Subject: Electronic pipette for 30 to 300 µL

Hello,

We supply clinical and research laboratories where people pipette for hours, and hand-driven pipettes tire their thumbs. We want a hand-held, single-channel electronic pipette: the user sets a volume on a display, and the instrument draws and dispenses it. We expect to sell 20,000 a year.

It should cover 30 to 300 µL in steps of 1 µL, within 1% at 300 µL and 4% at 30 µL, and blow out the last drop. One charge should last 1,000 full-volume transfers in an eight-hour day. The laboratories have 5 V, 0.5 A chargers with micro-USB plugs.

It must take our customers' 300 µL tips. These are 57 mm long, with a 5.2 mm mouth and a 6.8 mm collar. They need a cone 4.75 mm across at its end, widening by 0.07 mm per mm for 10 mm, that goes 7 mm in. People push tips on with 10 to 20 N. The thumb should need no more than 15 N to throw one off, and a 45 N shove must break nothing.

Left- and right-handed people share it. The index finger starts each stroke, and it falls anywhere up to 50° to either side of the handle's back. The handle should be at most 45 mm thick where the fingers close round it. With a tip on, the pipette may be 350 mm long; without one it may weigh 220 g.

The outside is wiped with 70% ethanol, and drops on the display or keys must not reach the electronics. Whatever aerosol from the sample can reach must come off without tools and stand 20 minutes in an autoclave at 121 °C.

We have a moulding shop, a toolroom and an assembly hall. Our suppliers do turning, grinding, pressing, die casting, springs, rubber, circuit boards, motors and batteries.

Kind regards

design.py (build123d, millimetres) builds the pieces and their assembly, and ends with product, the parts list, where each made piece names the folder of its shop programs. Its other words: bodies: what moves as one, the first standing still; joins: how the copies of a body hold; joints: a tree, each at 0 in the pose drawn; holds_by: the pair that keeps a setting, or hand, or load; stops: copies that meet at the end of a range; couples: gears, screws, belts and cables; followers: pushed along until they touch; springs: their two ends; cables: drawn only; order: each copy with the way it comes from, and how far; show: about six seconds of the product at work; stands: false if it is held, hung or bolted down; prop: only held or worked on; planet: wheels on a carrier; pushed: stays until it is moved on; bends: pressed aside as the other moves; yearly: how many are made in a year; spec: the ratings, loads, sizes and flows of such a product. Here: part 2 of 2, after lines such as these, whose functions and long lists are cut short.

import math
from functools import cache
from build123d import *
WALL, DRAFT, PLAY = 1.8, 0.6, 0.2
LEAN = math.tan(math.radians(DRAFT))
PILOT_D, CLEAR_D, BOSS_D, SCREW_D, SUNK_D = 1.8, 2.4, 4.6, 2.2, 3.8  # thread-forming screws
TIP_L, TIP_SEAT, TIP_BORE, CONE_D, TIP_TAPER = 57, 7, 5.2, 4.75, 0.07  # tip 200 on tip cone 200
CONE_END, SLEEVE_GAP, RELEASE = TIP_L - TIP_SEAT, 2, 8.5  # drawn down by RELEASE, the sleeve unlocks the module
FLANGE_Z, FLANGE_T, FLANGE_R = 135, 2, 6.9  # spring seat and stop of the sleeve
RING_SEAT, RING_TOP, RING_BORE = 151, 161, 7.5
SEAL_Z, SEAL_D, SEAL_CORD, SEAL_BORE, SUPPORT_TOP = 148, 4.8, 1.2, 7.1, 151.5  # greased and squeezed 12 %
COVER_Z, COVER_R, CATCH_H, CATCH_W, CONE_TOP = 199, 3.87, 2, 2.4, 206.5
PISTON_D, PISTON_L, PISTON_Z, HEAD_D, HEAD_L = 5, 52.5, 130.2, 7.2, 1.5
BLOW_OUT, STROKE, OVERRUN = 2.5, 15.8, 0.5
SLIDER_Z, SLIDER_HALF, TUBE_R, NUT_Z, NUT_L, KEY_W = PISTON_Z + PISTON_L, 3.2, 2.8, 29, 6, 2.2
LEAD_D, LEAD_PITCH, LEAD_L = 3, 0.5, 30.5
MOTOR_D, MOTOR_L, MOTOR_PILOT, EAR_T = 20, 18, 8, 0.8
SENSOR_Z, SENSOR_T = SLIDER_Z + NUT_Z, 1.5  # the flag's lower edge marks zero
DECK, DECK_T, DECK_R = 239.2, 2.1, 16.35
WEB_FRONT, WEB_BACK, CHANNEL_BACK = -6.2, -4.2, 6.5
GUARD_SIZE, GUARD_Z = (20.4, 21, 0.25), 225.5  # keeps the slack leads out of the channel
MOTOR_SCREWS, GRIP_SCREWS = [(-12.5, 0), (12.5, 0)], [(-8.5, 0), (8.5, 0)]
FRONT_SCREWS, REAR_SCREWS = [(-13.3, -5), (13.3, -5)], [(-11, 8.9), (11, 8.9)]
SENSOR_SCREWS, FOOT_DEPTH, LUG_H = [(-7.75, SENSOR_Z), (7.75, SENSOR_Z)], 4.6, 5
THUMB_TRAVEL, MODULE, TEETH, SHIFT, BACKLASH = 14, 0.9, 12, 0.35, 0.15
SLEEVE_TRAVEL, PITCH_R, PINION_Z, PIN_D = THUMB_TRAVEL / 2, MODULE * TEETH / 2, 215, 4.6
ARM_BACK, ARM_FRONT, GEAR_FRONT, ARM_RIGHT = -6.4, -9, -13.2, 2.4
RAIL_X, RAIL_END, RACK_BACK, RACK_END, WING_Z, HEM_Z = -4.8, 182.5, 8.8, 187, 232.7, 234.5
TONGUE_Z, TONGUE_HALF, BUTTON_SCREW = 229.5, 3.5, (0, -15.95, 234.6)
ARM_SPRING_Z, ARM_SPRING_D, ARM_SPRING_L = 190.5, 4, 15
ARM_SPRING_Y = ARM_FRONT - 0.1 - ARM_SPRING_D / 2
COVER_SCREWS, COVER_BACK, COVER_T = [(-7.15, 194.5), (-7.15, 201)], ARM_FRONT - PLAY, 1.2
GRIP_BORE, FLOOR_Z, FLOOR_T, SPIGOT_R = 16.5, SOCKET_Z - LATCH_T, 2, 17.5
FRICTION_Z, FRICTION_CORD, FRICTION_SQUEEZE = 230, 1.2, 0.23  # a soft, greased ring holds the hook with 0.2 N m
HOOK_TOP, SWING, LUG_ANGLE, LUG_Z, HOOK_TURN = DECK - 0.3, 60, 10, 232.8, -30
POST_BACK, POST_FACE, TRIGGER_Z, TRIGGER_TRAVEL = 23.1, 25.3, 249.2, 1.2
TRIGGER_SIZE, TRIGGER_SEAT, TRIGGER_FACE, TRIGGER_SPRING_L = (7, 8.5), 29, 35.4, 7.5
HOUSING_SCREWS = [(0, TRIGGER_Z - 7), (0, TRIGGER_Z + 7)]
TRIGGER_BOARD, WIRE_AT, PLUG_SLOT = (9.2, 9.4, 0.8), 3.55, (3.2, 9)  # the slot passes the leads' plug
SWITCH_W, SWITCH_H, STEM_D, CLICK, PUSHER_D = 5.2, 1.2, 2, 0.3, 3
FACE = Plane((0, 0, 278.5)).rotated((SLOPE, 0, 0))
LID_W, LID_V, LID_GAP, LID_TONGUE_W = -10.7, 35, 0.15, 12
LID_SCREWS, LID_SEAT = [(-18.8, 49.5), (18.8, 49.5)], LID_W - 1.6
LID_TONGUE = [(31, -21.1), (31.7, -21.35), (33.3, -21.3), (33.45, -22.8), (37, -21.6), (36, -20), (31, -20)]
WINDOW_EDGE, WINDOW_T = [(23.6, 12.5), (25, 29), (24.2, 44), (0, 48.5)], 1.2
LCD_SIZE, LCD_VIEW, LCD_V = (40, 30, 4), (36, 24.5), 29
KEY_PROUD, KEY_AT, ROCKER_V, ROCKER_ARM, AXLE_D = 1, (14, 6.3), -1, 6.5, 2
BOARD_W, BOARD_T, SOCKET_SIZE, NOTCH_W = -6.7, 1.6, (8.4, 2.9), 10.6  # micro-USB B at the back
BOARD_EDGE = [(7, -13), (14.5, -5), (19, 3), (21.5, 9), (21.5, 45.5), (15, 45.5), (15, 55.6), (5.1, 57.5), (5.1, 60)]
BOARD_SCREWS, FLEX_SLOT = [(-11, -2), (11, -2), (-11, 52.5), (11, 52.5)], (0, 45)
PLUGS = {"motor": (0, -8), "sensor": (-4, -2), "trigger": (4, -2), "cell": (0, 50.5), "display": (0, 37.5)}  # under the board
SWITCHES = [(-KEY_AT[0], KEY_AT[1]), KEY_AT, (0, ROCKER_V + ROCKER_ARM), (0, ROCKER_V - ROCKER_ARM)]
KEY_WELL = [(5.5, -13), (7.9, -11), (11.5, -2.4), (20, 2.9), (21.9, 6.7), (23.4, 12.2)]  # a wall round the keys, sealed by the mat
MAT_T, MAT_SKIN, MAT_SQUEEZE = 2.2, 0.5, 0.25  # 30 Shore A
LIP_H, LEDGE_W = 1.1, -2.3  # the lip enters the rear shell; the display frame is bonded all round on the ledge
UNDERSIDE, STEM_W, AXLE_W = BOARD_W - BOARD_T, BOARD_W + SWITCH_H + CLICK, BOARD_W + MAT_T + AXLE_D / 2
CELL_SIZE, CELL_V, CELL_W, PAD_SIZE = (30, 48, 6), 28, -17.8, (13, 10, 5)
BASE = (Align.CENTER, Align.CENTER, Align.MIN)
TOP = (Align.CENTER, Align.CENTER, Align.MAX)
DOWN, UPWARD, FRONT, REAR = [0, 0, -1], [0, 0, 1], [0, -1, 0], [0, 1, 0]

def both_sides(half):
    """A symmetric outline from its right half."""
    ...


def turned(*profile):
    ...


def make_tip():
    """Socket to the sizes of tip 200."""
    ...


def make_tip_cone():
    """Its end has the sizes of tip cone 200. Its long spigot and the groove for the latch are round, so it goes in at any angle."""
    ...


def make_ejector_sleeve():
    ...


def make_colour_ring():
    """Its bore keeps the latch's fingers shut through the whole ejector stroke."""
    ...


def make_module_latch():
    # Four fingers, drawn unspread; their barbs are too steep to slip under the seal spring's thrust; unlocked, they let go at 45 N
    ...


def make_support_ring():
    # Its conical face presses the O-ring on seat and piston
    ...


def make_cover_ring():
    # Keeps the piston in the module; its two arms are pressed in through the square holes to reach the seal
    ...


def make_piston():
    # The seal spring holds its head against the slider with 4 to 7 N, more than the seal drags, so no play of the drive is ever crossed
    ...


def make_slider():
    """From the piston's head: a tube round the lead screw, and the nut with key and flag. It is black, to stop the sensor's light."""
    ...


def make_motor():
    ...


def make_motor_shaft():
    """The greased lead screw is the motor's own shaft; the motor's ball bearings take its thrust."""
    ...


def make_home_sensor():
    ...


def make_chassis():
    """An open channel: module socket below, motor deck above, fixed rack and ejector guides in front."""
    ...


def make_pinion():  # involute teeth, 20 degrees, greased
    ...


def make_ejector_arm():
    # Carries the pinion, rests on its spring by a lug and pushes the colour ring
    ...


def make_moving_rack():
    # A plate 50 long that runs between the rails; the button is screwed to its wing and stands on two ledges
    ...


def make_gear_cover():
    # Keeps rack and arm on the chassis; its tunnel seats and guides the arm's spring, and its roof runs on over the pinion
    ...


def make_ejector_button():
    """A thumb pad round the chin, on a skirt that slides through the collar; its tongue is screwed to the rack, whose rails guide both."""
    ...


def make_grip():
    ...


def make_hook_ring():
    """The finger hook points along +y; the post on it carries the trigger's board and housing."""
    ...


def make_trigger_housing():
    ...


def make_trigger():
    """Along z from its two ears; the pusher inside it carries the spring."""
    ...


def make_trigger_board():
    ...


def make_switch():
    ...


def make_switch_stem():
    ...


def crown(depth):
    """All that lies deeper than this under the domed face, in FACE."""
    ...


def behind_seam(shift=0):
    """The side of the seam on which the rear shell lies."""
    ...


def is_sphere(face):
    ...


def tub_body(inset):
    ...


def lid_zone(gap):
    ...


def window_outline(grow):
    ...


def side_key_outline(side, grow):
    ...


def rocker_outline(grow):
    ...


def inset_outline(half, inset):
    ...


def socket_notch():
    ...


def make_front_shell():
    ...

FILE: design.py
@cache
def tub_shell():
    """Rear shell and battery lid before the lid's seam parts them."""
    side, cell_end = CELL_SIZE[0] / 2 + PLAY, CELL_V - CELL_SIZE[1] / 2 - PLAY
    with BuildPart() as room:
        add(tub_body(WALL))
        with BuildSketch(Plane.XY.offset(DECK)), Locations(*[(x, y + 5) for x, y in REAR_SCREWS]):  # lugs
            SlotCenterToCenter(10, BOSS_D, rotation=90)
        extrude(amount=LUG_H, taper=3, mode=Mode.SUBTRACT)
        with BuildSketch(FACE.offset(CELL_W + 4)):  # bay for the cell
            with Locations((-side - 0.5, 24), (side + 0.5, 24)):
                Rectangle(1, 12)
            with Locations((-17, cell_end - 0.5), (17, cell_end - 0.5)):
                Rectangle(8, 1)
        extrude(amount=-18, taper=-DRAFT, mode=Mode.SUBTRACT)
        with BuildSketch(FACE.offset(CELL_W + 4)), Locations((-8, 2 * CELL_V - cell_end + 4), (8, 2 * CELL_V - cell_end + 4)):
            Rectangle(1, 8)
        extrude(amount=-8, taper=-DRAFT, mode=Mode.SUBTRACT)
        with BuildSketch(FACE.offset(CELL_W)), Locations((-8, 24), (8, 24), (-4, 46), (4, 46)):
            Rectangle(1, 12)
        extrude(amount=-6, taper=-DRAFT, mode=Mode.SUBTRACT)
        with BuildSketch(FACE.offset(LID_W + WALL)), Locations(*[(x + math.copysign(4, x), v + 4) for x, v in LID_SCREWS]):
            RectangleRounded(14.6, 14.6, 3.3)  # ears in the corners
        extrude(amount=-12, taper=-DRAFT, mode=Mode.SUBTRACT)
    with BuildPart() as shell:
        add(tub_body(0))
        add(behind_seam(), mode=Mode.INTERSECT)
        split(bisect_by=Plane.XY.offset(DECK))
        add(room.part, mode=Mode.SUBTRACT)
        with Locations(FACE.offset(LID_W)), Locations(*LID_SCREWS):
            Hole(CLEAR_D / 2, 4)
    return shell.part


def make_rear_shell():
    with BuildPart() as shell:
        add(tub_shell())
        add(lid_zone(0), mode=Mode.SUBTRACT)
        add(socket_notch(), mode=Mode.SUBTRACT)
        with Locations(FACE), Locations((0, LID_TONGUE[2][0] - LID_GAP + 1, LID_W)):
            Box(LID_TONGUE_W + 2 * PLAY, 2, 20, align=TOP, mode=Mode.SUBTRACT)  # for the root of the lid's tongue
        with Locations(*[(x, y, DECK) for x, y in REAR_SCREWS]):
            Hole(PILOT_D / 2, LUG_H)
    return shell.part


def make_battery_lid():
    with BuildPart() as lid:
        add(tub_shell())
        add(lid_zone(LID_GAP), mode=Mode.INTERSECT)
        with BuildSketch(FACE.offset(LID_SEAT)), Locations(*LID_SCREWS):  # screw wells
            Circle(2.25)
        extrude(amount=-10, taper=-DRAFT, mode=Mode.SUBTRACT)
        with BuildSketch(Plane(FACE.origin, FACE.y_dir, FACE.x_dir)):  # a tongue hooks behind the rear shell
            Polygon(*LID_TONGUE, align=None)
        extrude(amount=LID_TONGUE_W / 2, both=True)
    return lid.part


def make_window():
    with BuildPart() as window:
        extrude(window_outline(-0.05), 4, both=True)
        add(crown(0), mode=Mode.INTERSECT)
        add(crown(WINDOW_T), mode=Mode.SUBTRACT)
    return window.part


def make_display_frame():
    """The black border under the window."""
    with BuildPart() as frame:
        with BuildSketch(Plane.XY.offset(LEDGE_W)):
            add(window_outline(-0.05))
            with Locations((0, LCD_V)):
                Rectangle(*LCD_VIEW, mode=Mode.SUBTRACT)
        extrude(amount=4)
        add(crown(WINDOW_T), mode=Mode.INTERSECT)
    return frame.part


def key_cap(outline, depth):
    with BuildPart() as cap:
        extrude(outline, 5, both=True)
        add(crown(-KEY_PROUD), mode=Mode.INTERSECT)
        fillet(cap.faces().filter_by(is_sphere)[0].edges(), 0.8)
        add(crown(depth), mode=Mode.SUBTRACT)
    return cap.part


def pusher():
    return turned((0, STEM_W), (PUSHER_D / 2 - 0.1, STEM_W), (PUSHER_D / 2, -1), (0, -1))


def make_side_key(side):
    with BuildPart() as key:
        extrude(side_key_outline(side, 0.7), 5, both=True)  # flange
        extrude(side_key_outline(side, -0.9), 5, both=True, mode=Mode.SUBTRACT)
        extrude(inset_outline(KEY_WELL, 1.1), 5, both=True, mode=Mode.INTERSECT)
        add(crown(WALL + PLAY), mode=Mode.INTERSECT)
        add(crown(WALL + PLAY + 1), mode=Mode.SUBTRACT)
        add(key_cap(side_key_outline(side, 0), WALL + PLAY + 0.2))
        with Locations((side * KEY_AT[0], KEY_AT[1])):
            add(pusher())
    return key.part


def make_rocker():
    with BuildPart() as rocker:
        with BuildSketch(Plane.XY.offset(AXLE_W)), Locations((0, ROCKER_V)):  # web and axle
            Rectangle(12, AXLE_D)
        extrude(amount=-1 - AXLE_W, taper=-DRAFT)
        extrude(rocker_outline(0), -8, mode=Mode.INTERSECT)
        with Locations((0, ROCKER_V, AXLE_W)):
            Cylinder(AXLE_D / 2, 14, rotation=(0, 90, 0))
        add(key_cap(rocker_outline(0), WALL))
        with Locations(*SWITCHES[2:]):
            add(pusher())
    return rocker.part


def make_key_mat():
    # Lies between the board and the keys' well and hugs pushers and bosses, so that a spill stays out of the head
    with BuildPart() as mat:
        with BuildSketch():
            add(inset_outline(KEY_WELL, 0.35))
            with Locations(*BOARD_SCREWS[:2]):
                Circle(BOSS_D / 2 + 1)
                Circle(BOSS_D / 2 - 0.1, mode=Mode.SUBTRACT)
            with Locations(*SWITCHES):
                Circle(PUSHER_D / 2 - PLAY, mode=Mode.SUBTRACT)
        extrude(amount=MAT_T)
        with Locations(*SWITCHES):
            Cylinder(4.1, MAT_T - MAT_SKIN, align=BASE, mode=Mode.SUBTRACT)
    return mat.part


def make_main_board():
    with BuildPart() as board:
        with BuildSketch() as outline:
            Polygon(*both_sides(BOARD_EDGE), align=None)
            fillet(outline.vertices(), 0.8)
            with Locations(*BOARD_SCREWS):
                Circle(CLEAR_D / 2, mode=Mode.SUBTRACT)
            with Locations(FLEX_SLOT):
                SlotOverall(9, 1.4, mode=Mode.SUBTRACT)
        extrude(amount=BOARD_T)
    return board.part


def make_block(size):
    with BuildPart() as block:
        Box(*size, align=BASE)
    return block.part


def make_cell():
    with BuildPart() as cell:
        Box(*CELL_SIZE, align=BASE)
        fillet(cell.edges(), 1.5)
    return cell.part


def make_lead_guard():
    return make_block(GUARD_SIZE)


def make_cell_pad():
    return make_block(PAD_SIZE)


# ---------------------------------------------------------------- springs and standard parts
SPRINGS = {  # wire, outside diameter, active coils, free length, fitted length
    "Seal spring": (0.6, 6.8, 33, 74, SLIDER_Z - HEAD_L - SUPPORT_TOP),
    "Module spring": (0.65, 2 * FLANGE_R, 3.5, 20, RING_SEAT - FLANGE_Z - FLANGE_T),
    "Arm spring": (0.35, ARM_SPRING_D, 13, 20, ARM_SPRING_L),
    "Trigger spring": (0.35, 4.6, 5, 9.5, TRIGGER_SPRING_L)}


def make_spring(name):
    wire, outer, _, _, length = SPRINGS[name]
    return turned((outer / 2 - wire, 0), (outer / 2, 0), (outer / 2, length), (outer / 2 - wire, length))


def make_o_ring(bore, cord):
    with BuildPart() as ring:
        Torus((bore + cord) / 2, cord / 2)
    return ring.part


def make_screw(length):
    return turned((0, -length), (0.2, -length), (SCREW_D / 2, 1.76 - length), (SCREW_D / 2, 0), (2.1, 0), (2.1, 1.06), (1.4, 1.83), (0, 1.83))


def make_button_screw(length):
    return turned((0, -length), (0.2, -length), (SCREW_D / 2, 1.76 - length), (SCREW_D / 2, -1), (SUNK_D / 2, -0.2), (SUNK_D / 2, 0), (0, 0))


HEAD, HOOK = FACE.location, Rot(0, 0, HOOK_TURN)
UP, BACK = Rot(180, 0, 0), Rot(-90, 0, 0)  # a screw's head below, or behind
SWITCH_PLACES = [*[HEAD * Pos(x, v, BOARD_W) for x, v in SWITCHES], HOOK * Pos(0, POST_FACE, TRIGGER_Z) * BACK]

if __name__ == "__main__":
    screw, long_screw, switch, stem = make_screw(6.5), make_screw(9.5), make_switch(), make_switch_stem()
    assembly = Compound(children=[
        Pos() * make_chassis(),  # Chassis-1
        Pos() * make_grip(),  # Grip-1
        Pos() * make_front_shell(),  # Front shell-1
        Pos() * make_rear_shell(),  # Rear shell-1
        Pos() * make_battery_lid(),  # Battery lid-1
        HEAD * make_window(),  # Window-1
        HEAD * make_display_frame(),  # Display frame-1
        HEAD * Pos(0, LCD_V, BOARD_W) * make_block(LCD_SIZE),  # Display-1
        HEAD * make_side_key(-1),  # Left key-1
        HEAD * make_side_key(1),  # Right key-1
        HEAD * make_rocker(),  # Rocker-1
        HEAD * Pos(0, 0, BOARD_W) * make_key_mat(),  # Key mat-1
        HEAD * Pos(0, 0, UNDERSIDE) * make_main_board(),  # Main board-1
        *[place * switch for place in SWITCH_PLACES],  # Switch
        *[place * stem for place in SWITCH_PLACES],  # Switch stem
        HEAD * Pos(0, CELL_V, CELL_W) * make_cell(),  # Cell-1
        HEAD * Pos(0, CELL_V, UNDERSIDE - PAD_SIZE[2]) * make_cell_pad(),  # Cell pad-1
        HOOK * make_hook_ring(),  # Hook ring-1
        Pos(0, 0, FRICTION_Z + FRICTION_CORD / 2) * make_o_ring(2 * SPIGOT_R, FRICTION_CORD),  # Friction ring-1
        SWITCH_PLACES[-1] * Pos(0, 0, -TRIGGER_BOARD[2]) * make_trigger_board(),  # Trigger board-1
        HOOK * make_trigger_housing(),  # Trigger housing-1
        HOOK * Pos(0, TRIGGER_SEAT, TRIGGER_Z) * BACK * make_trigger(),  # Trigger-1
        SWITCH_PLACES[-1] * Pos(0, 0, SWITCH_H) * make_spring("Trigger spring"),  # Trigger spring-1
        Pos(0, 0, DECK) * make_motor(),  # Motor-1
        Pos(0, 0, DECK) * make_motor_shaft(),  # Motor shaft-1
        Pos(0, 0, SLIDER_Z) * make_slider(),  # Slider-1
        Pos(0, CHANNEL_BACK, SENSOR_Z) * Rot(90, 0, 0) * make_home_sensor(),  # Home sensor-1
        Pos(0, CHANNEL_BACK, GUARD_Z) * BACK * make_lead_guard(),  # Lead guard-1
        Pos() * make_ejector_button(),  # Ejector button-1
        Pos() * make_moving_rack(),  # Moving rack-1
        Pos(0, ARM_FRONT - PLAY / 2, PINION_Z) * Rot(90, 0, 0) * make_pinion(),  # Pinion-1
        Pos() * make_ejector_arm(),  # Ejector arm-1
        Pos(0, ARM_SPRING_Y, ARM_SPRING_Z) * make_spring("Arm spring"),  # Arm spring-1
        Pos() * make_gear_cover(),  # Gear cover-1
        Pos() * make_module_latch(),  # Module latch-1
        Pos() * make_tip_cone(),  # Tip cone-1
        Pos(0, 0, PISTON_Z) * make_piston(),  # Piston-1
        Pos(0, 0, SEAL_Z + SEAL_CORD / 2) * make_o_ring(PISTON_D, SEAL_CORD),  # Piston seal-1
        Pos(0, 0, SUPPORT_TOP) * make_support_ring(),  # Support ring-1
        Pos(0, 0, SUPPORT_TOP) * make_spring("Seal spring"),  # Seal spring-1
        Pos(0, 0, COVER_Z) * make_cover_ring(),  # Cover ring-1
        Pos() * make_ejector_sleeve(),  # Ejector sleeve-1
        Pos(0, 0, FLANGE_Z + FLANGE_T) * make_spring("Module spring"),  # Module spring-1
        Pos() * make_colour_ring(),  # Colour ring-1
        Pos() * make_tip(),  # Tip-1
        *[Pos(x, y, DECK + EAR_T) * screw for x, y in MOTOR_SCREWS],  # Screw
        *[Pos(x, CHANNEL_BACK + SENSOR_T, z) * BACK * screw for x, z in SENSOR_SCREWS],  # Screw
        *[HEAD * Pos(x, v, UNDERSIDE) * UP * screw for x, v in BOARD_SCREWS],  # Screw
        *[Pos(x, y, DECK - DECK_T + abs(y) * LEAN) * UP * screw for x, y in REAR_SCREWS + FRONT_SCREWS],  # Screw
        *[HOOK * Pos(x, POST_BACK + (z - HOOK_TOP) * LEAN, z) * Rot(90, 0, 0) * screw for x, z in HOUSING_SCREWS],  # Screw
        *[Pos(x, COVER_BACK - COVER_T, z) * Rot(90, 0, 0) * screw for x, z in COVER_SCREWS],  # Screw
        *[HEAD * Pos(x, v, LID_SEAT) * UP * long_screw for x, v in LID_SCREWS],  # Long screw
        *[Pos(x, y, FLOOR_Z - FLOOR_T) * UP * long_screw for x, y in GRIP_SCREWS],  # Long screw
        Pos(BUTTON_SCREW) * Rot(90, 0, 0) * make_button_screw(6.5),  # Button screw-1
    ])


def made(name, material, finish, **more):
    return {name: {"folder": name.lower().replace(" ", "_"), "material": material, "finish": finish, **more}}


def on_face(x, v, w):
    return FACE.from_local_coords((x, v, w))


def on_hook(x, y, z):
    return Vector(x, y, z).rotate(Axis.Z, HOOK_TURN)


def copies(name, *numbers):
    return [f"{name}-{n}" for n in numbers]


def put(names, way, travel, **more):
    return {"put": names.split(", ") if isinstance(names, str) else names, "from": way, "travel": travel, **more}


def slide(name, body, at, axis, reach, on="frame", **more):
    return {"name": name, "type": "slide", "on": on, "moves": body, "at": at, "axis": axis, "range": reach, **more}


def stop(joint, at, one, other):
    return {"joint": joint, "at": at, "between": [one, other]}


def leads(colours, d, *stations):
    """Leads side by side; a station is body, place, heading and the step from one lead to the next."""
    colours = colours.split()
    return [{"d": d, "finish": f"{colour} plastic",
             "through": [[body, Vector(place) + Vector(step) * (n - (len(colours) - 1) / 2), way] for body, place, way, step in stations]}
            for n, colour in enumerate(colours)]


def plug(name):
    return "frame", on_face(*PLUGS[name], UNDERSIDE - 2.9), OUT, ACROSS


def act(name, joint, start, end, grip, at, by, curve):
    return {"act": name, "joint": joint, "from": start, "to": end, "grip": grip, "at": at, "hold": "Grip-1", "by": by, "curve": curve, "source": "worked"}


WHITE, GREY, DARK, ORANGE, BLACK = "#ecedee plastic", "#a4aaab plastic", "#37464a plastic", "#e8762c plastic", "#101214 plastic"
OUT, IN, SLOPE_UP, ACROSS, RADIAL, TANGENT = FACE.z_dir, -FACE.z_dir, FACE.y_dir, FACE.x_dir, on_hook(0, 1, 0), on_hook(1, 0, 0)
ROCK = round(math.degrees(CLICK / (ROCKER_ARM + 1.3)), 1)
ROLL = math.degrees(1 / PITCH_R)  # degrees of the pinion for each millimetre of the arm
TURNS = 360 / LEAD_PITCH  # degrees of the motor for each millimetre of the piston
SWITCH = "dome switch 5.2 x 5.2 x 1.5, 12 V 50 mA, 2.5 N"
MOTOR = "stepper motor 20 x 18 with M3 x 0.5 lead-screw shaft in ball bearings, 18 degrees, 6 N mm, 3.7 V 1.4 W"
HOOK_COPIES = ["Hook ring-1", "Trigger housing-1", "Trigger board-1", "Switch-5", *copies("Screw", 13, 14)]
PRESSERS = ["Left key-1", "Right key-1", "Rocker-1", "Rocker-1", "Trigger-1"]

product = {
    "name": "Electronic single-channel pipette, 30-300 uL",
    "yearly": 20000,
    "pieces": {
        **made("Chassis", "PA6-GF30", BLACK), **made("Grip", "PP-GF30", DARK),
        **made("Front shell", "PC-ABS", WHITE), **made("Rear shell", "PC-ABS", GREY), **made("Battery lid", "PC-ABS", GREY),
        **made("Window", "PC", "clear"), **made("Display frame", "ABS", BLACK),
        **made("Left key", "ABS", ORANGE), **made("Right key", "ABS", ORANGE), **made("Rocker", "ABS", ORANGE),
        **made("Main board", "FR4", "green"), **made("Trigger board", "FR4", "green"),
        **made("Cell pad", "foam", "black foam"), **made("Lead guard", "PET", "clear"),
        **made("Hook ring", "acetal (POM)", DARK), **made("Trigger housing", "ABS", DARK), **made("Trigger", "ABS", ORANGE),
        **made("Key mat", "silicone", "grey rubber"), **made("Gear cover", "PA6-GF30", BLACK), **made("Module latch", "acetal (POM)", BLACK, flexible=True),
        **made("Slider", "acetal (POM)", BLACK, threads=[
            {"male": False, "d": LEAD_D, "pitch": LEAD_PITCH, "from": [0, 0, NUT_Z + NUT_L], "to": [0, 0, NUT_Z]}]),
        **made("Ejector button", "PC-ABS", WHITE), **made("Moving rack", "acetal (POM)", WHITE),
        **made("Pinion", "PA6", WHITE), **made("Ejector arm", "acetal (POM)", WHITE),
        **made("Tip cone", "PVDF", "#c9cbcc plastic"), **made("Piston", "stainless steel 316", "stainless steel"),
        **made("Support ring", "PVDF", WHITE), **made("Cover ring", "PVDF", WHITE),
        **made("Ejector sleeve", "PP medical", WHITE), **made("Colour ring", "PP medical", "#d4531f plastic"),
        **{name: made(name, "stainless steel 304", "stainless steel")[name] for name in SPRINGS},
        "Display": {"bought": "graphic LCD 96 x 64 with LED backlight and flex tail, 3 V 0.06 W", "finish": "#b9cbd6 plastic", "material": "glass", "grams": 7},
        "Switch": {"bought": SWITCH, "finish": "stainless steel", "grams": 0.1},
        "Switch stem": {"bought": SWITCH, "finish": BLACK, "grams": 0.01},
        "Cell": {"bought": "lithium-ion pack 48 x 30 x 6 overall, 3.7 V 950 mAh, with protection circuit and thermistor", "finish": "aluminium", "grams": 19},
        "Motor": {"bought": MOTOR, "finish": "zinc steel", "grams": 27},
        "Motor shaft": {"bought": MOTOR, "finish": "stainless steel", "grams": 2.5, "threads": [
            {"male": True, "d": LEAD_D, "pitch": LEAD_PITCH, "from": [0, 0, -3], "to": [0, 0, -LEAD_L]}]},
        "Home sensor": {"bought": "slotted optical sensor, 2 mm gap, 3 V", "finish": BLACK, "grams": 0.5},
        "Friction ring": {"bought": f"O-ring {2 * SPIGOT_R:g} x {FRICTION_CORD}, 50 Shore A", "material": "rubber NBR"},
        "Piston seal": {"bought": f"ORING {SEAL_D}x{SEAL_CORD}", "material": "rubber FKM"},
        "Tip": {"bought": "pipette tip 300 uL", "material": "PP medical", "finish": "clear", "grams": 0.35, "prop": True},
        "Button screw": {"bought": "countersunk tapping screw 2.2 x 6.5, ISO 7050", "finish": "zinc steel", "grams": 0.15, "threads": [
            {"male": True, "d": SCREW_D, "pitch": -0.8, "from": [0, 0, -1], "to": [0, 0, -6.5]}]},
        "Screw": {"bought": "TAPPING 2.2x6.5"}, "Long screw": {"bought": "TAPPING 2.2x9.5"}},
    "bodies": {
        "frame": ["Chassis-1"], "rotor": ["Motor shaft-1"], "slider": ["Slider-1"], "piston": ["Piston-1"],
        "button": ["Ejector button-1", "Moving rack-1", "Button screw-1"], "arm": ["Ejector arm-1", "Arm spring-1"], "pinion": ["Pinion-1"],
        "sleeve": ["Ejector sleeve-1", "Colour ring-1"], "tip": ["Tip-1"],
        "hook": HOOK_COPIES, "trigger": ["Trigger-1"],
        "left key": ["Left key-1"], "right key": ["Right key-1"], "rocker": ["Rocker-1"],
        **{f"stem {n}": [f"Switch stem-{n}"] for n in range(1, 6)}},
    "joins": [
        # For the autoclave the sleeve is drawn down to its stop and pulled on: the module leaves with its piston
        ["Tip cone-1", "Module latch-1", "snap"], ["Cover ring-1", "Tip cone-1", "snap"], ["Colour ring-1", "Ejector sleeve-1", "snap"],
        # Adhesive tape
        ["Window-1", "Display frame-1", "glue"], ["Display frame-1", "Front shell-1", "glue"], ["Display-1", "Main board-1", "glue"],
        ["Cell pad-1", "Main board-1", "glue"], ["Lead guard-1", "Chassis-1", "glue"],
        ["Switch-5", "Trigger board-1", "solder"], *[[name, "Main board-1", "solder"] for name in copies("Switch", 1, 2, 3, 4)]],
    "joints": [
        {"name": "motor", "type": "hinge", "on": "frame", "moves": "rotor", "at": [0, 0, DECK], "axis": DOWN, "range": [-BLOW_OUT * TURNS, STROKE * TURNS]},
        slide("slider", "slider", [0, 0, SENSOR_Z], UPWARD, [-BLOW_OUT, STROKE]),
        slide("piston", "piston", [0, 0, SLIDER_Z], UPWARD, [-BLOW_OUT - OVERRUN, STROKE + OVERRUN]),
        slide("eject", "button", [0, ARM_FRONT, WING_Z], DOWN, [0, THUMB_TRAVEL], holds_by="hand"),  # let go, the arm's spring returns it through the gear
        slide("arm", "arm", [0, ARM_BACK, ARM_SPRING_Z], DOWN, [0, SLEEVE_TRAVEL]),
        {"name": "pinion", "type": "hinge", "on": "arm", "moves": "pinion", "at": [0, ARM_FRONT, PINION_Z], "axis": REAR, "range": [0, SLEEVE_TRAVEL * ROLL]},
        slide("sleeve", "sleeve", [0, 0, FLANGE_Z], DOWN, [0, RELEASE]),
        slide("tip", "tip", [0, 0, TIP_L], DOWN, [0, TIP_SEAT + 3], loose=True, holds_by=["Tip-1", "Tip cone-1"]),
        {"name": "swing", "type": "hinge", "on": "frame", "moves": "hook", "at": [0, 0, FRICTION_Z], "axis": UPWARD,
         "range": [-SWING - HOOK_TURN, SWING - HOOK_TURN], "holds_by": ["Friction ring-1", "Hook ring-1"]},
        slide("trigger", "trigger", on_hook(0, TRIGGER_SEAT, TRIGGER_Z), -RADIAL, [0, TRIGGER_TRAVEL], on="hook"),
        slide("left key", "left key", on_face(*SWITCHES[0], 0), IN, [-PLAY, CLICK]),
        slide("right key", "right key", on_face(*SWITCHES[1], 0), IN, [-PLAY, CLICK]),
        {"name": "rocker", "type": "hinge", "on": "frame", "moves": "rocker", "at": on_face(0, ROCKER_V, AXLE_W), "axis": [1, 0, 0], "range": [-ROCK, ROCK]},
        *[slide(f"stem {n}", f"stem {n}", place.position, -place.z_axis.direction, [0, CLICK], on="hook" if n == 5 else "frame")
          for n, place in enumerate(SWITCH_PLACES, 1)]],
    "stops": [
        stop("slider", -BLOW_OUT, "Slider-1", "Chassis-1"), stop("slider", STROKE, "Slider-1", "Chassis-1"),
        stop("piston", -BLOW_OUT - OVERRUN, "Piston-1", "Tip cone-1"), stop("piston", STROKE + OVERRUN, "Piston-1", "Cover ring-1"),
        stop("eject", 0, "Moving rack-1", "Chassis-1"), stop("eject", THUMB_TRAVEL, "Moving rack-1", "Chassis-1"),
        stop("sleeve", 0, "Ejector sleeve-1", "Tip cone-1"), stop("sleeve", RELEASE, "Colour ring-1", "Tip cone-1"),
        stop("swing", -SWING - HOOK_TURN, "Hook ring-1", "Grip-1"), stop("swing", SWING - HOOK_TURN, "Hook ring-1", "Grip-1"),
        # A key's stroke ends when the dome bottoms inside its switch
        stop("trigger", 0, "Trigger-1", "Trigger housing-1"), stop("trigger", TRIGGER_TRAVEL, "Trigger-1", "Switch-5"),
        stop("left key", -PLAY, "Left key-1", "Front shell-1"), stop("left key", CLICK, "Left key-1", "Switch-1"),
        stop("right key", -PLAY, "Right key-1", "Front shell-1"), stop("right key", CLICK, "Right key-1", "Switch-2"),
        stop("rocker", -ROCK, "Rocker-1", "Switch-3"), stop("rocker", ROCK, "Rocker-1", "Switch-4")],
    "couples": [
        {"follows": "slider", "drive": "motor", "ratio": 1 / TURNS, "between": ["Slider-1", "Motor shaft-1"]},
        {"follows": "pinion", "drive": "eject", "ratio": ROLL / 2, "between": ["Pinion-1", "Moving rack-1"], "planet": True},
        {"follows": "arm", "drive": "pinion", "ratio": 1 / ROLL, "between": ["Chassis-1", "Pinion-1"], "planet": True}],
    "bends": [["Module latch-1", "Tip cone-1"]],
    "followers": [
        {"joint": "piston", "between": ["Piston-1", "Slider-1"], "toward": 1},
        {"joint": "sleeve", "between": ["Colour ring-1", "Ejector arm-1"], "toward": -1},
        {"joint": "tip", "between": ["Tip-1", "Ejector sleeve-1"], "pushed": True},
        *[{"joint": f"stem {n}", "between": [f"Switch stem-{n}", key], "toward": -1} for n, key in enumerate(PRESSERS, 1)]],
    "springs": [
        {"copy": "Seal spring-1", "from": ["frame", [0, 0, SUPPORT_TOP]], "to": ["piston", [0, 0, SLIDER_Z - HEAD_L]]},
        {"copy": "Module spring-1", "from": ["frame", [0, 0, FLANGE_Z + FLANGE_T]], "to": ["sleeve", [0, 0, RING_SEAT]]},
        {"copy": "Arm spring-1", "from": ["frame", [0, ARM_SPRING_Y, ARM_SPRING_Z]], "to": ["arm", [0, ARM_SPRING_Y, ARM_SPRING_Z + ARM_SPRING_L]]},
        {"copy": "Trigger spring-1", "from": ["hook", on_hook(0, POST_FACE + SWITCH_H, TRIGGER_Z)],
         "to": ["trigger", on_hook(0, POST_FACE + SWITCH_H + TRIGGER_SPRING_L, TRIGGER_Z)]}],
    "cables": [
        *leads("red blue yellow white", 0.7, ("frame", (0, 11, DECK + 12), UPWARD, ACROSS), ("frame", (0, 6, DECK + MOTOR_L + 2), FRONT, ACROSS), plug("motor")),
        *leads("black red white", 0.7, ("frame", (0, CHANNEL_BACK + SENSOR_T, SENSOR_Z), REAR, ACROSS), ("frame", (-1.5, 12.5, 224), UPWARD, ACROSS),
               ("frame", (-1.5, 13.5, DECK + 10), UPWARD, ACROSS), plug("sensor")),
        *leads("orange black", 0.7, ("hook", on_hook(0, POST_FACE - TRIGGER_BOARD[2], TRIGGER_Z), -RADIAL, Vector(0, 0, 2 * WIRE_AT)),
               ("hook", on_hook(0, 21.9, TRIGGER_Z - 1), DOWN, TANGENT * 3 + Vector(0, 0, 6)),
               ("hook", on_hook(0, 21.9, HOUSING_SCREWS[0][1]), DOWN, TANGENT * 5.4), ("hook", on_hook(0, 19.6, HOOK_TOP - 1.8), -RADIAL, TANGENT * 0.6),
               ("hook", on_hook(0, 16.6, LUG_Z + 0.6), -RADIAL, TANGENT * 0.6), ("hook", on_hook(0, 14.6, LUG_Z - 4), DOWN, TANGENT),
               ("frame", (4.5, 12, 212), -ACROSS, REAR),  # slack for the swing
               ("frame", (1.8, 13.5, DECK - 3), UPWARD, ACROSS), ("frame", (1.8, 13.5, DECK + 10), UPWARD, ACROSS), plug("trigger")),
        *leads("red black white", 0.8, ("frame", on_face(4, CELL_V + CELL_SIZE[1] / 2, CELL_W + 3.5), SLOPE_UP, ACROSS),
               ("frame", on_face(5, 53.6, UNDERSIDE - 2.8), ACROSS, OUT * 0.8), ("frame", on_face(13, 44, UNDERSIDE - 2.6), -SLOPE_UP, ACROSS),
               ("frame", on_face(11, 35, UNDERSIDE - 2.6), -ACROSS, -SLOPE_UP),  # slack to draw the cell out
               ("frame", on_face(8.5, 44, UNDERSIDE - 2), SLOPE_UP, -ACROSS), ("frame", on_face(2.6, PLUGS["cell"][1], UNDERSIDE - 1.5), -ACROSS, -SLOPE_UP)),
        # The display's flex tail
        *leads("orange " * 8, 0.5, ("frame", on_face(0, LCD_V + LCD_SIZE[1] / 2, BOARD_W + 1), SLOPE_UP, ACROSS / 2),
               ("frame", on_face(*FLEX_SLOT, BOARD_W - BOARD_T / 2), IN, ACROSS / 2),
               ("frame", on_face(0, PLUGS["display"][1] + 4, UNDERSIDE - 1), -SLOPE_UP, ACROSS / 2))],
    "order": [
        {"put": ["Chassis-1"]}, {"put": ["Slider-1"], "path": [[0, 2, 0], [0, 0, STROKE], [0, 23, 0]]},
        put("Motor-1, Motor shaft-1", UPWARD, 40), put(copies("Screw", 1, 2), UPWARD, 25),  # the lead screw is turned into the slider
        put("Home sensor-1", REAR, 15), put(copies("Screw", 3, 4), REAR, 15), put("Lead guard-1", REAR, 15),
        put("Ejector arm-1", FRONT, 15), put("Moving rack-1", FRONT, 15), put("Pinion-1", FRONT, 15), put("Arm spring-1", FRONT, 15),
        put("Gear cover-1", FRONT, 15), put(copies("Screw", 15, 16), FRONT, 15),
        put("Rear shell-1", REAR, 70), put(copies("Screw", 9, 10), DOWN, 20),
        {"group": "switch", "steps": [{"put": ["Trigger board-1"]}, put("Switch-5, Switch stem-5", RADIAL, 10)]},
        {"group": "hook", "steps": [
            {"put": ["Hook ring-1"]}, put("@switch", RADIAL, 20), put("Trigger spring-1", RADIAL, 20),
            put("Trigger-1", RADIAL, 20), put("Trigger housing-1", RADIAL, 30), put(copies("Screw", 13, 14), -RADIAL, 15)]},
        put("@hook", DOWN, 115),  # it is plugged in, and hangs on its leads until the grip goes on
        {"group": "board", "steps": [{"put": ["Main board-1"]}, *[put([f"Switch-{n}", f"Switch stem-{n}"], OUT, 10) for n in range(1, 5)],
                                     put("Display-1", OUT, 10), put("Cell pad-1", IN, 10)]},
        {"group": "front", "steps": [
            {"put": ["Front shell-1"]}, put("Left key-1, Right key-1, Rocker-1", IN, 50), put("Key mat-1", IN, 50), put("Display frame-1", OUT, 10),
            put("Window-1", OUT, 10), put("@board", IN, 60), put(copies("Screw", 5, 6, 7, 8), IN, 50)]},
        put("@front", OUT, 70), put(copies("Screw", 11, 12), DOWN, 20), put("Ejector button-1", UPWARD, 50),
        put("Button screw-1", FRONT, 20, aside={name: [0, 0, -24] for name in [*HOOK_COPIES, "Switch stem-5", "Trigger spring-1", "Trigger-1"]}),
        {"group": "grip", "steps": [{"put": ["Grip-1"]}, put("Friction ring-1", UPWARD, 15), put("Module latch-1", UPWARD, 90)]},
        put("@grip", DOWN, 115), put(copies("Long screw", 3, 4), DOWN, 35),
        put("Cell-1", SLOPE_UP, 65), {"put": ["Battery lid-1"], "path": [SLOPE_UP * 3, IN * 20]}, put(copies("Long screw", 1, 2), IN, 20),
        {"group": "module", "steps": [
            {"put": ["Tip cone-1"]}, put("Piston seal-1", UPWARD, 65), put("Support ring-1", UPWARD, 65), put("Seal spring-1", UPWARD, 65),
            put("Piston-1", UPWARD, 80), put("Cover ring-1", UPWARD, 15), put("Ejector sleeve-1", DOWN, 105),
            put("Module spring-1", UPWARD, 75), put("Colour ring-1", UPWARD, 70)]},
        put("@module", DOWN, 65),  # pushed by the cone's end with the sleeve held down, until it clicks
        put("Tip-1", DOWN, 15)],
    "show": [
        {"light": True, "seconds": 0.2}, {"move": {"swing": 30}, "seconds": 0.4}, {"move": {"swing": 0, "rocker": ROCK}, "seconds": 0.4},
        {"move": {"rocker": 0, "trigger": TRIGGER_TRAVEL}, "seconds": 0.2}, {"move": {"trigger": 0, "motor": 15.3 * TURNS}, "seconds": 1.8},
        {"move": {"trigger": TRIGGER_TRAVEL}, "seconds": 0.2}, {"move": {"trigger": 0, "motor": -2 * TURNS}, "seconds": 2},
        {"move": {"motor": 0}, "seconds": 0.3}, {"move": {"eject": 2 * SLEEVE_GAP}, "seconds": 0.2},
        {"move": {"eject": THUMB_TRAVEL, "tip": SLEEVE_TRAVEL - SLEEVE_GAP}, "seconds": 0.5}, {"move": {"eject": 0, "tip": TIP_SEAT + 3}, "seconds": 0.4}],
    "stands": False,

    "spec": {
        "grams": 180, "volts": 3.7, "watts": 1.5, "range_c": [15, 35], "meets": ["water", "ethanol", "autoclave"],
        # The sample wets the tip; steam wets the lower module, which alone is autoclaved
        "wetted": ["Tip-1", "Tip cone-1", "Piston-1", "Piston seal-1", "Support ring-1", "Seal spring-1", "Cover ring-1",
                   "Ejector sleeve-1", "Module spring-1", "Colour ring-1"],
        "mates": [["Tip cone-1", "tip cone 200"]],
        "work": [{"drive": "motor", "by": "motor", "out": "piston", "travel": BLOW_OUT + STROKE, "newtons": 4, "rated": 4},
                 {"drive": "eject", "by": "finger", "out": "sleeve", "travel": SLEEVE_TRAVEL, "newtons": 12}],
        "loads": [{"on": "Tip cone-1", "newtons": 20, "way": UPWARD, "at": [0, 0, CONE_END]}, {"joint": "eject", "newtons": 45}],
        "flows": [{"of": "air", "bar": 0.05, "in": [0, 0, CONE_END + 1], "out": [0, 0, PISTON_Z - 4], "bore": 2}],
        "acts": [
            {"act": "lift", "mate": "bench", "grip": "Grip-1", "at": [17, 0, 200], "by": ["weight"], "curve": [[0, 1.8], [100, 1.8]], "source": "worked"},
            act("set trigger angle", "swing", 0, SWING - HOOK_TURN, "Trigger housing-1", on_hook(7, 27, TRIGGER_Z), [["Friction ring-1", "Hook ring-1"], "grease"],
                [[0, 0], [1, 8], [4, 6], [SWING - HOOK_TURN, 6]]),
            act("key press, rocker", "rocker", 0, ROCK, "Rocker-1", on_face(0, ROCKER_V - 7.5, 0.5), ["bought dome switch"], [[0, 0], [0.6 * ROCK, 2.3], [0.9 * ROCK, 1.3], [ROCK, 2.5]]),
            act("key press, side key", "right key", 0, CLICK, "Right key-1", on_face(*KEY_AT, 1.3), ["bought dome switch"], [[0, 0], [0.18, 2.5], [0.27, 1.4], [CLICK, 2.7]]),
            act("tip on", "tip", TIP_SEAT + 3, 0, "Tip-1", [3.3, 0, TIP_L - 4], [["Tip-1", "Tip cone-1"]], [[TIP_SEAT + 3, 0], [0.6, 0], [0, 15]]),
            act("key press, trigger", "trigger", 0, TRIGGER_TRAVEL, "Trigger-1", on_hook(0, TRIGGER_FACE, TRIGGER_Z), ["Trigger spring-1", "bought dome switch"],
                [[0, 0.7], [0.9, 1], [1.08, 3.5], [1.17, 2.5], [TRIGGER_TRAVEL, 3.8]]),
            act("tip eject", "eject", 0, THUMB_TRAVEL, "Ejector button-1", [0, -20, 266.3], ["Arm spring-1", "Module spring-1", ["Tip-1", "Tip cone-1"]],
                [[0, 1.4], [4.2, 2], [4.5, 10.5], [5.5, 2.2], [THUMB_TRAVEL, 3.4]])]},
}
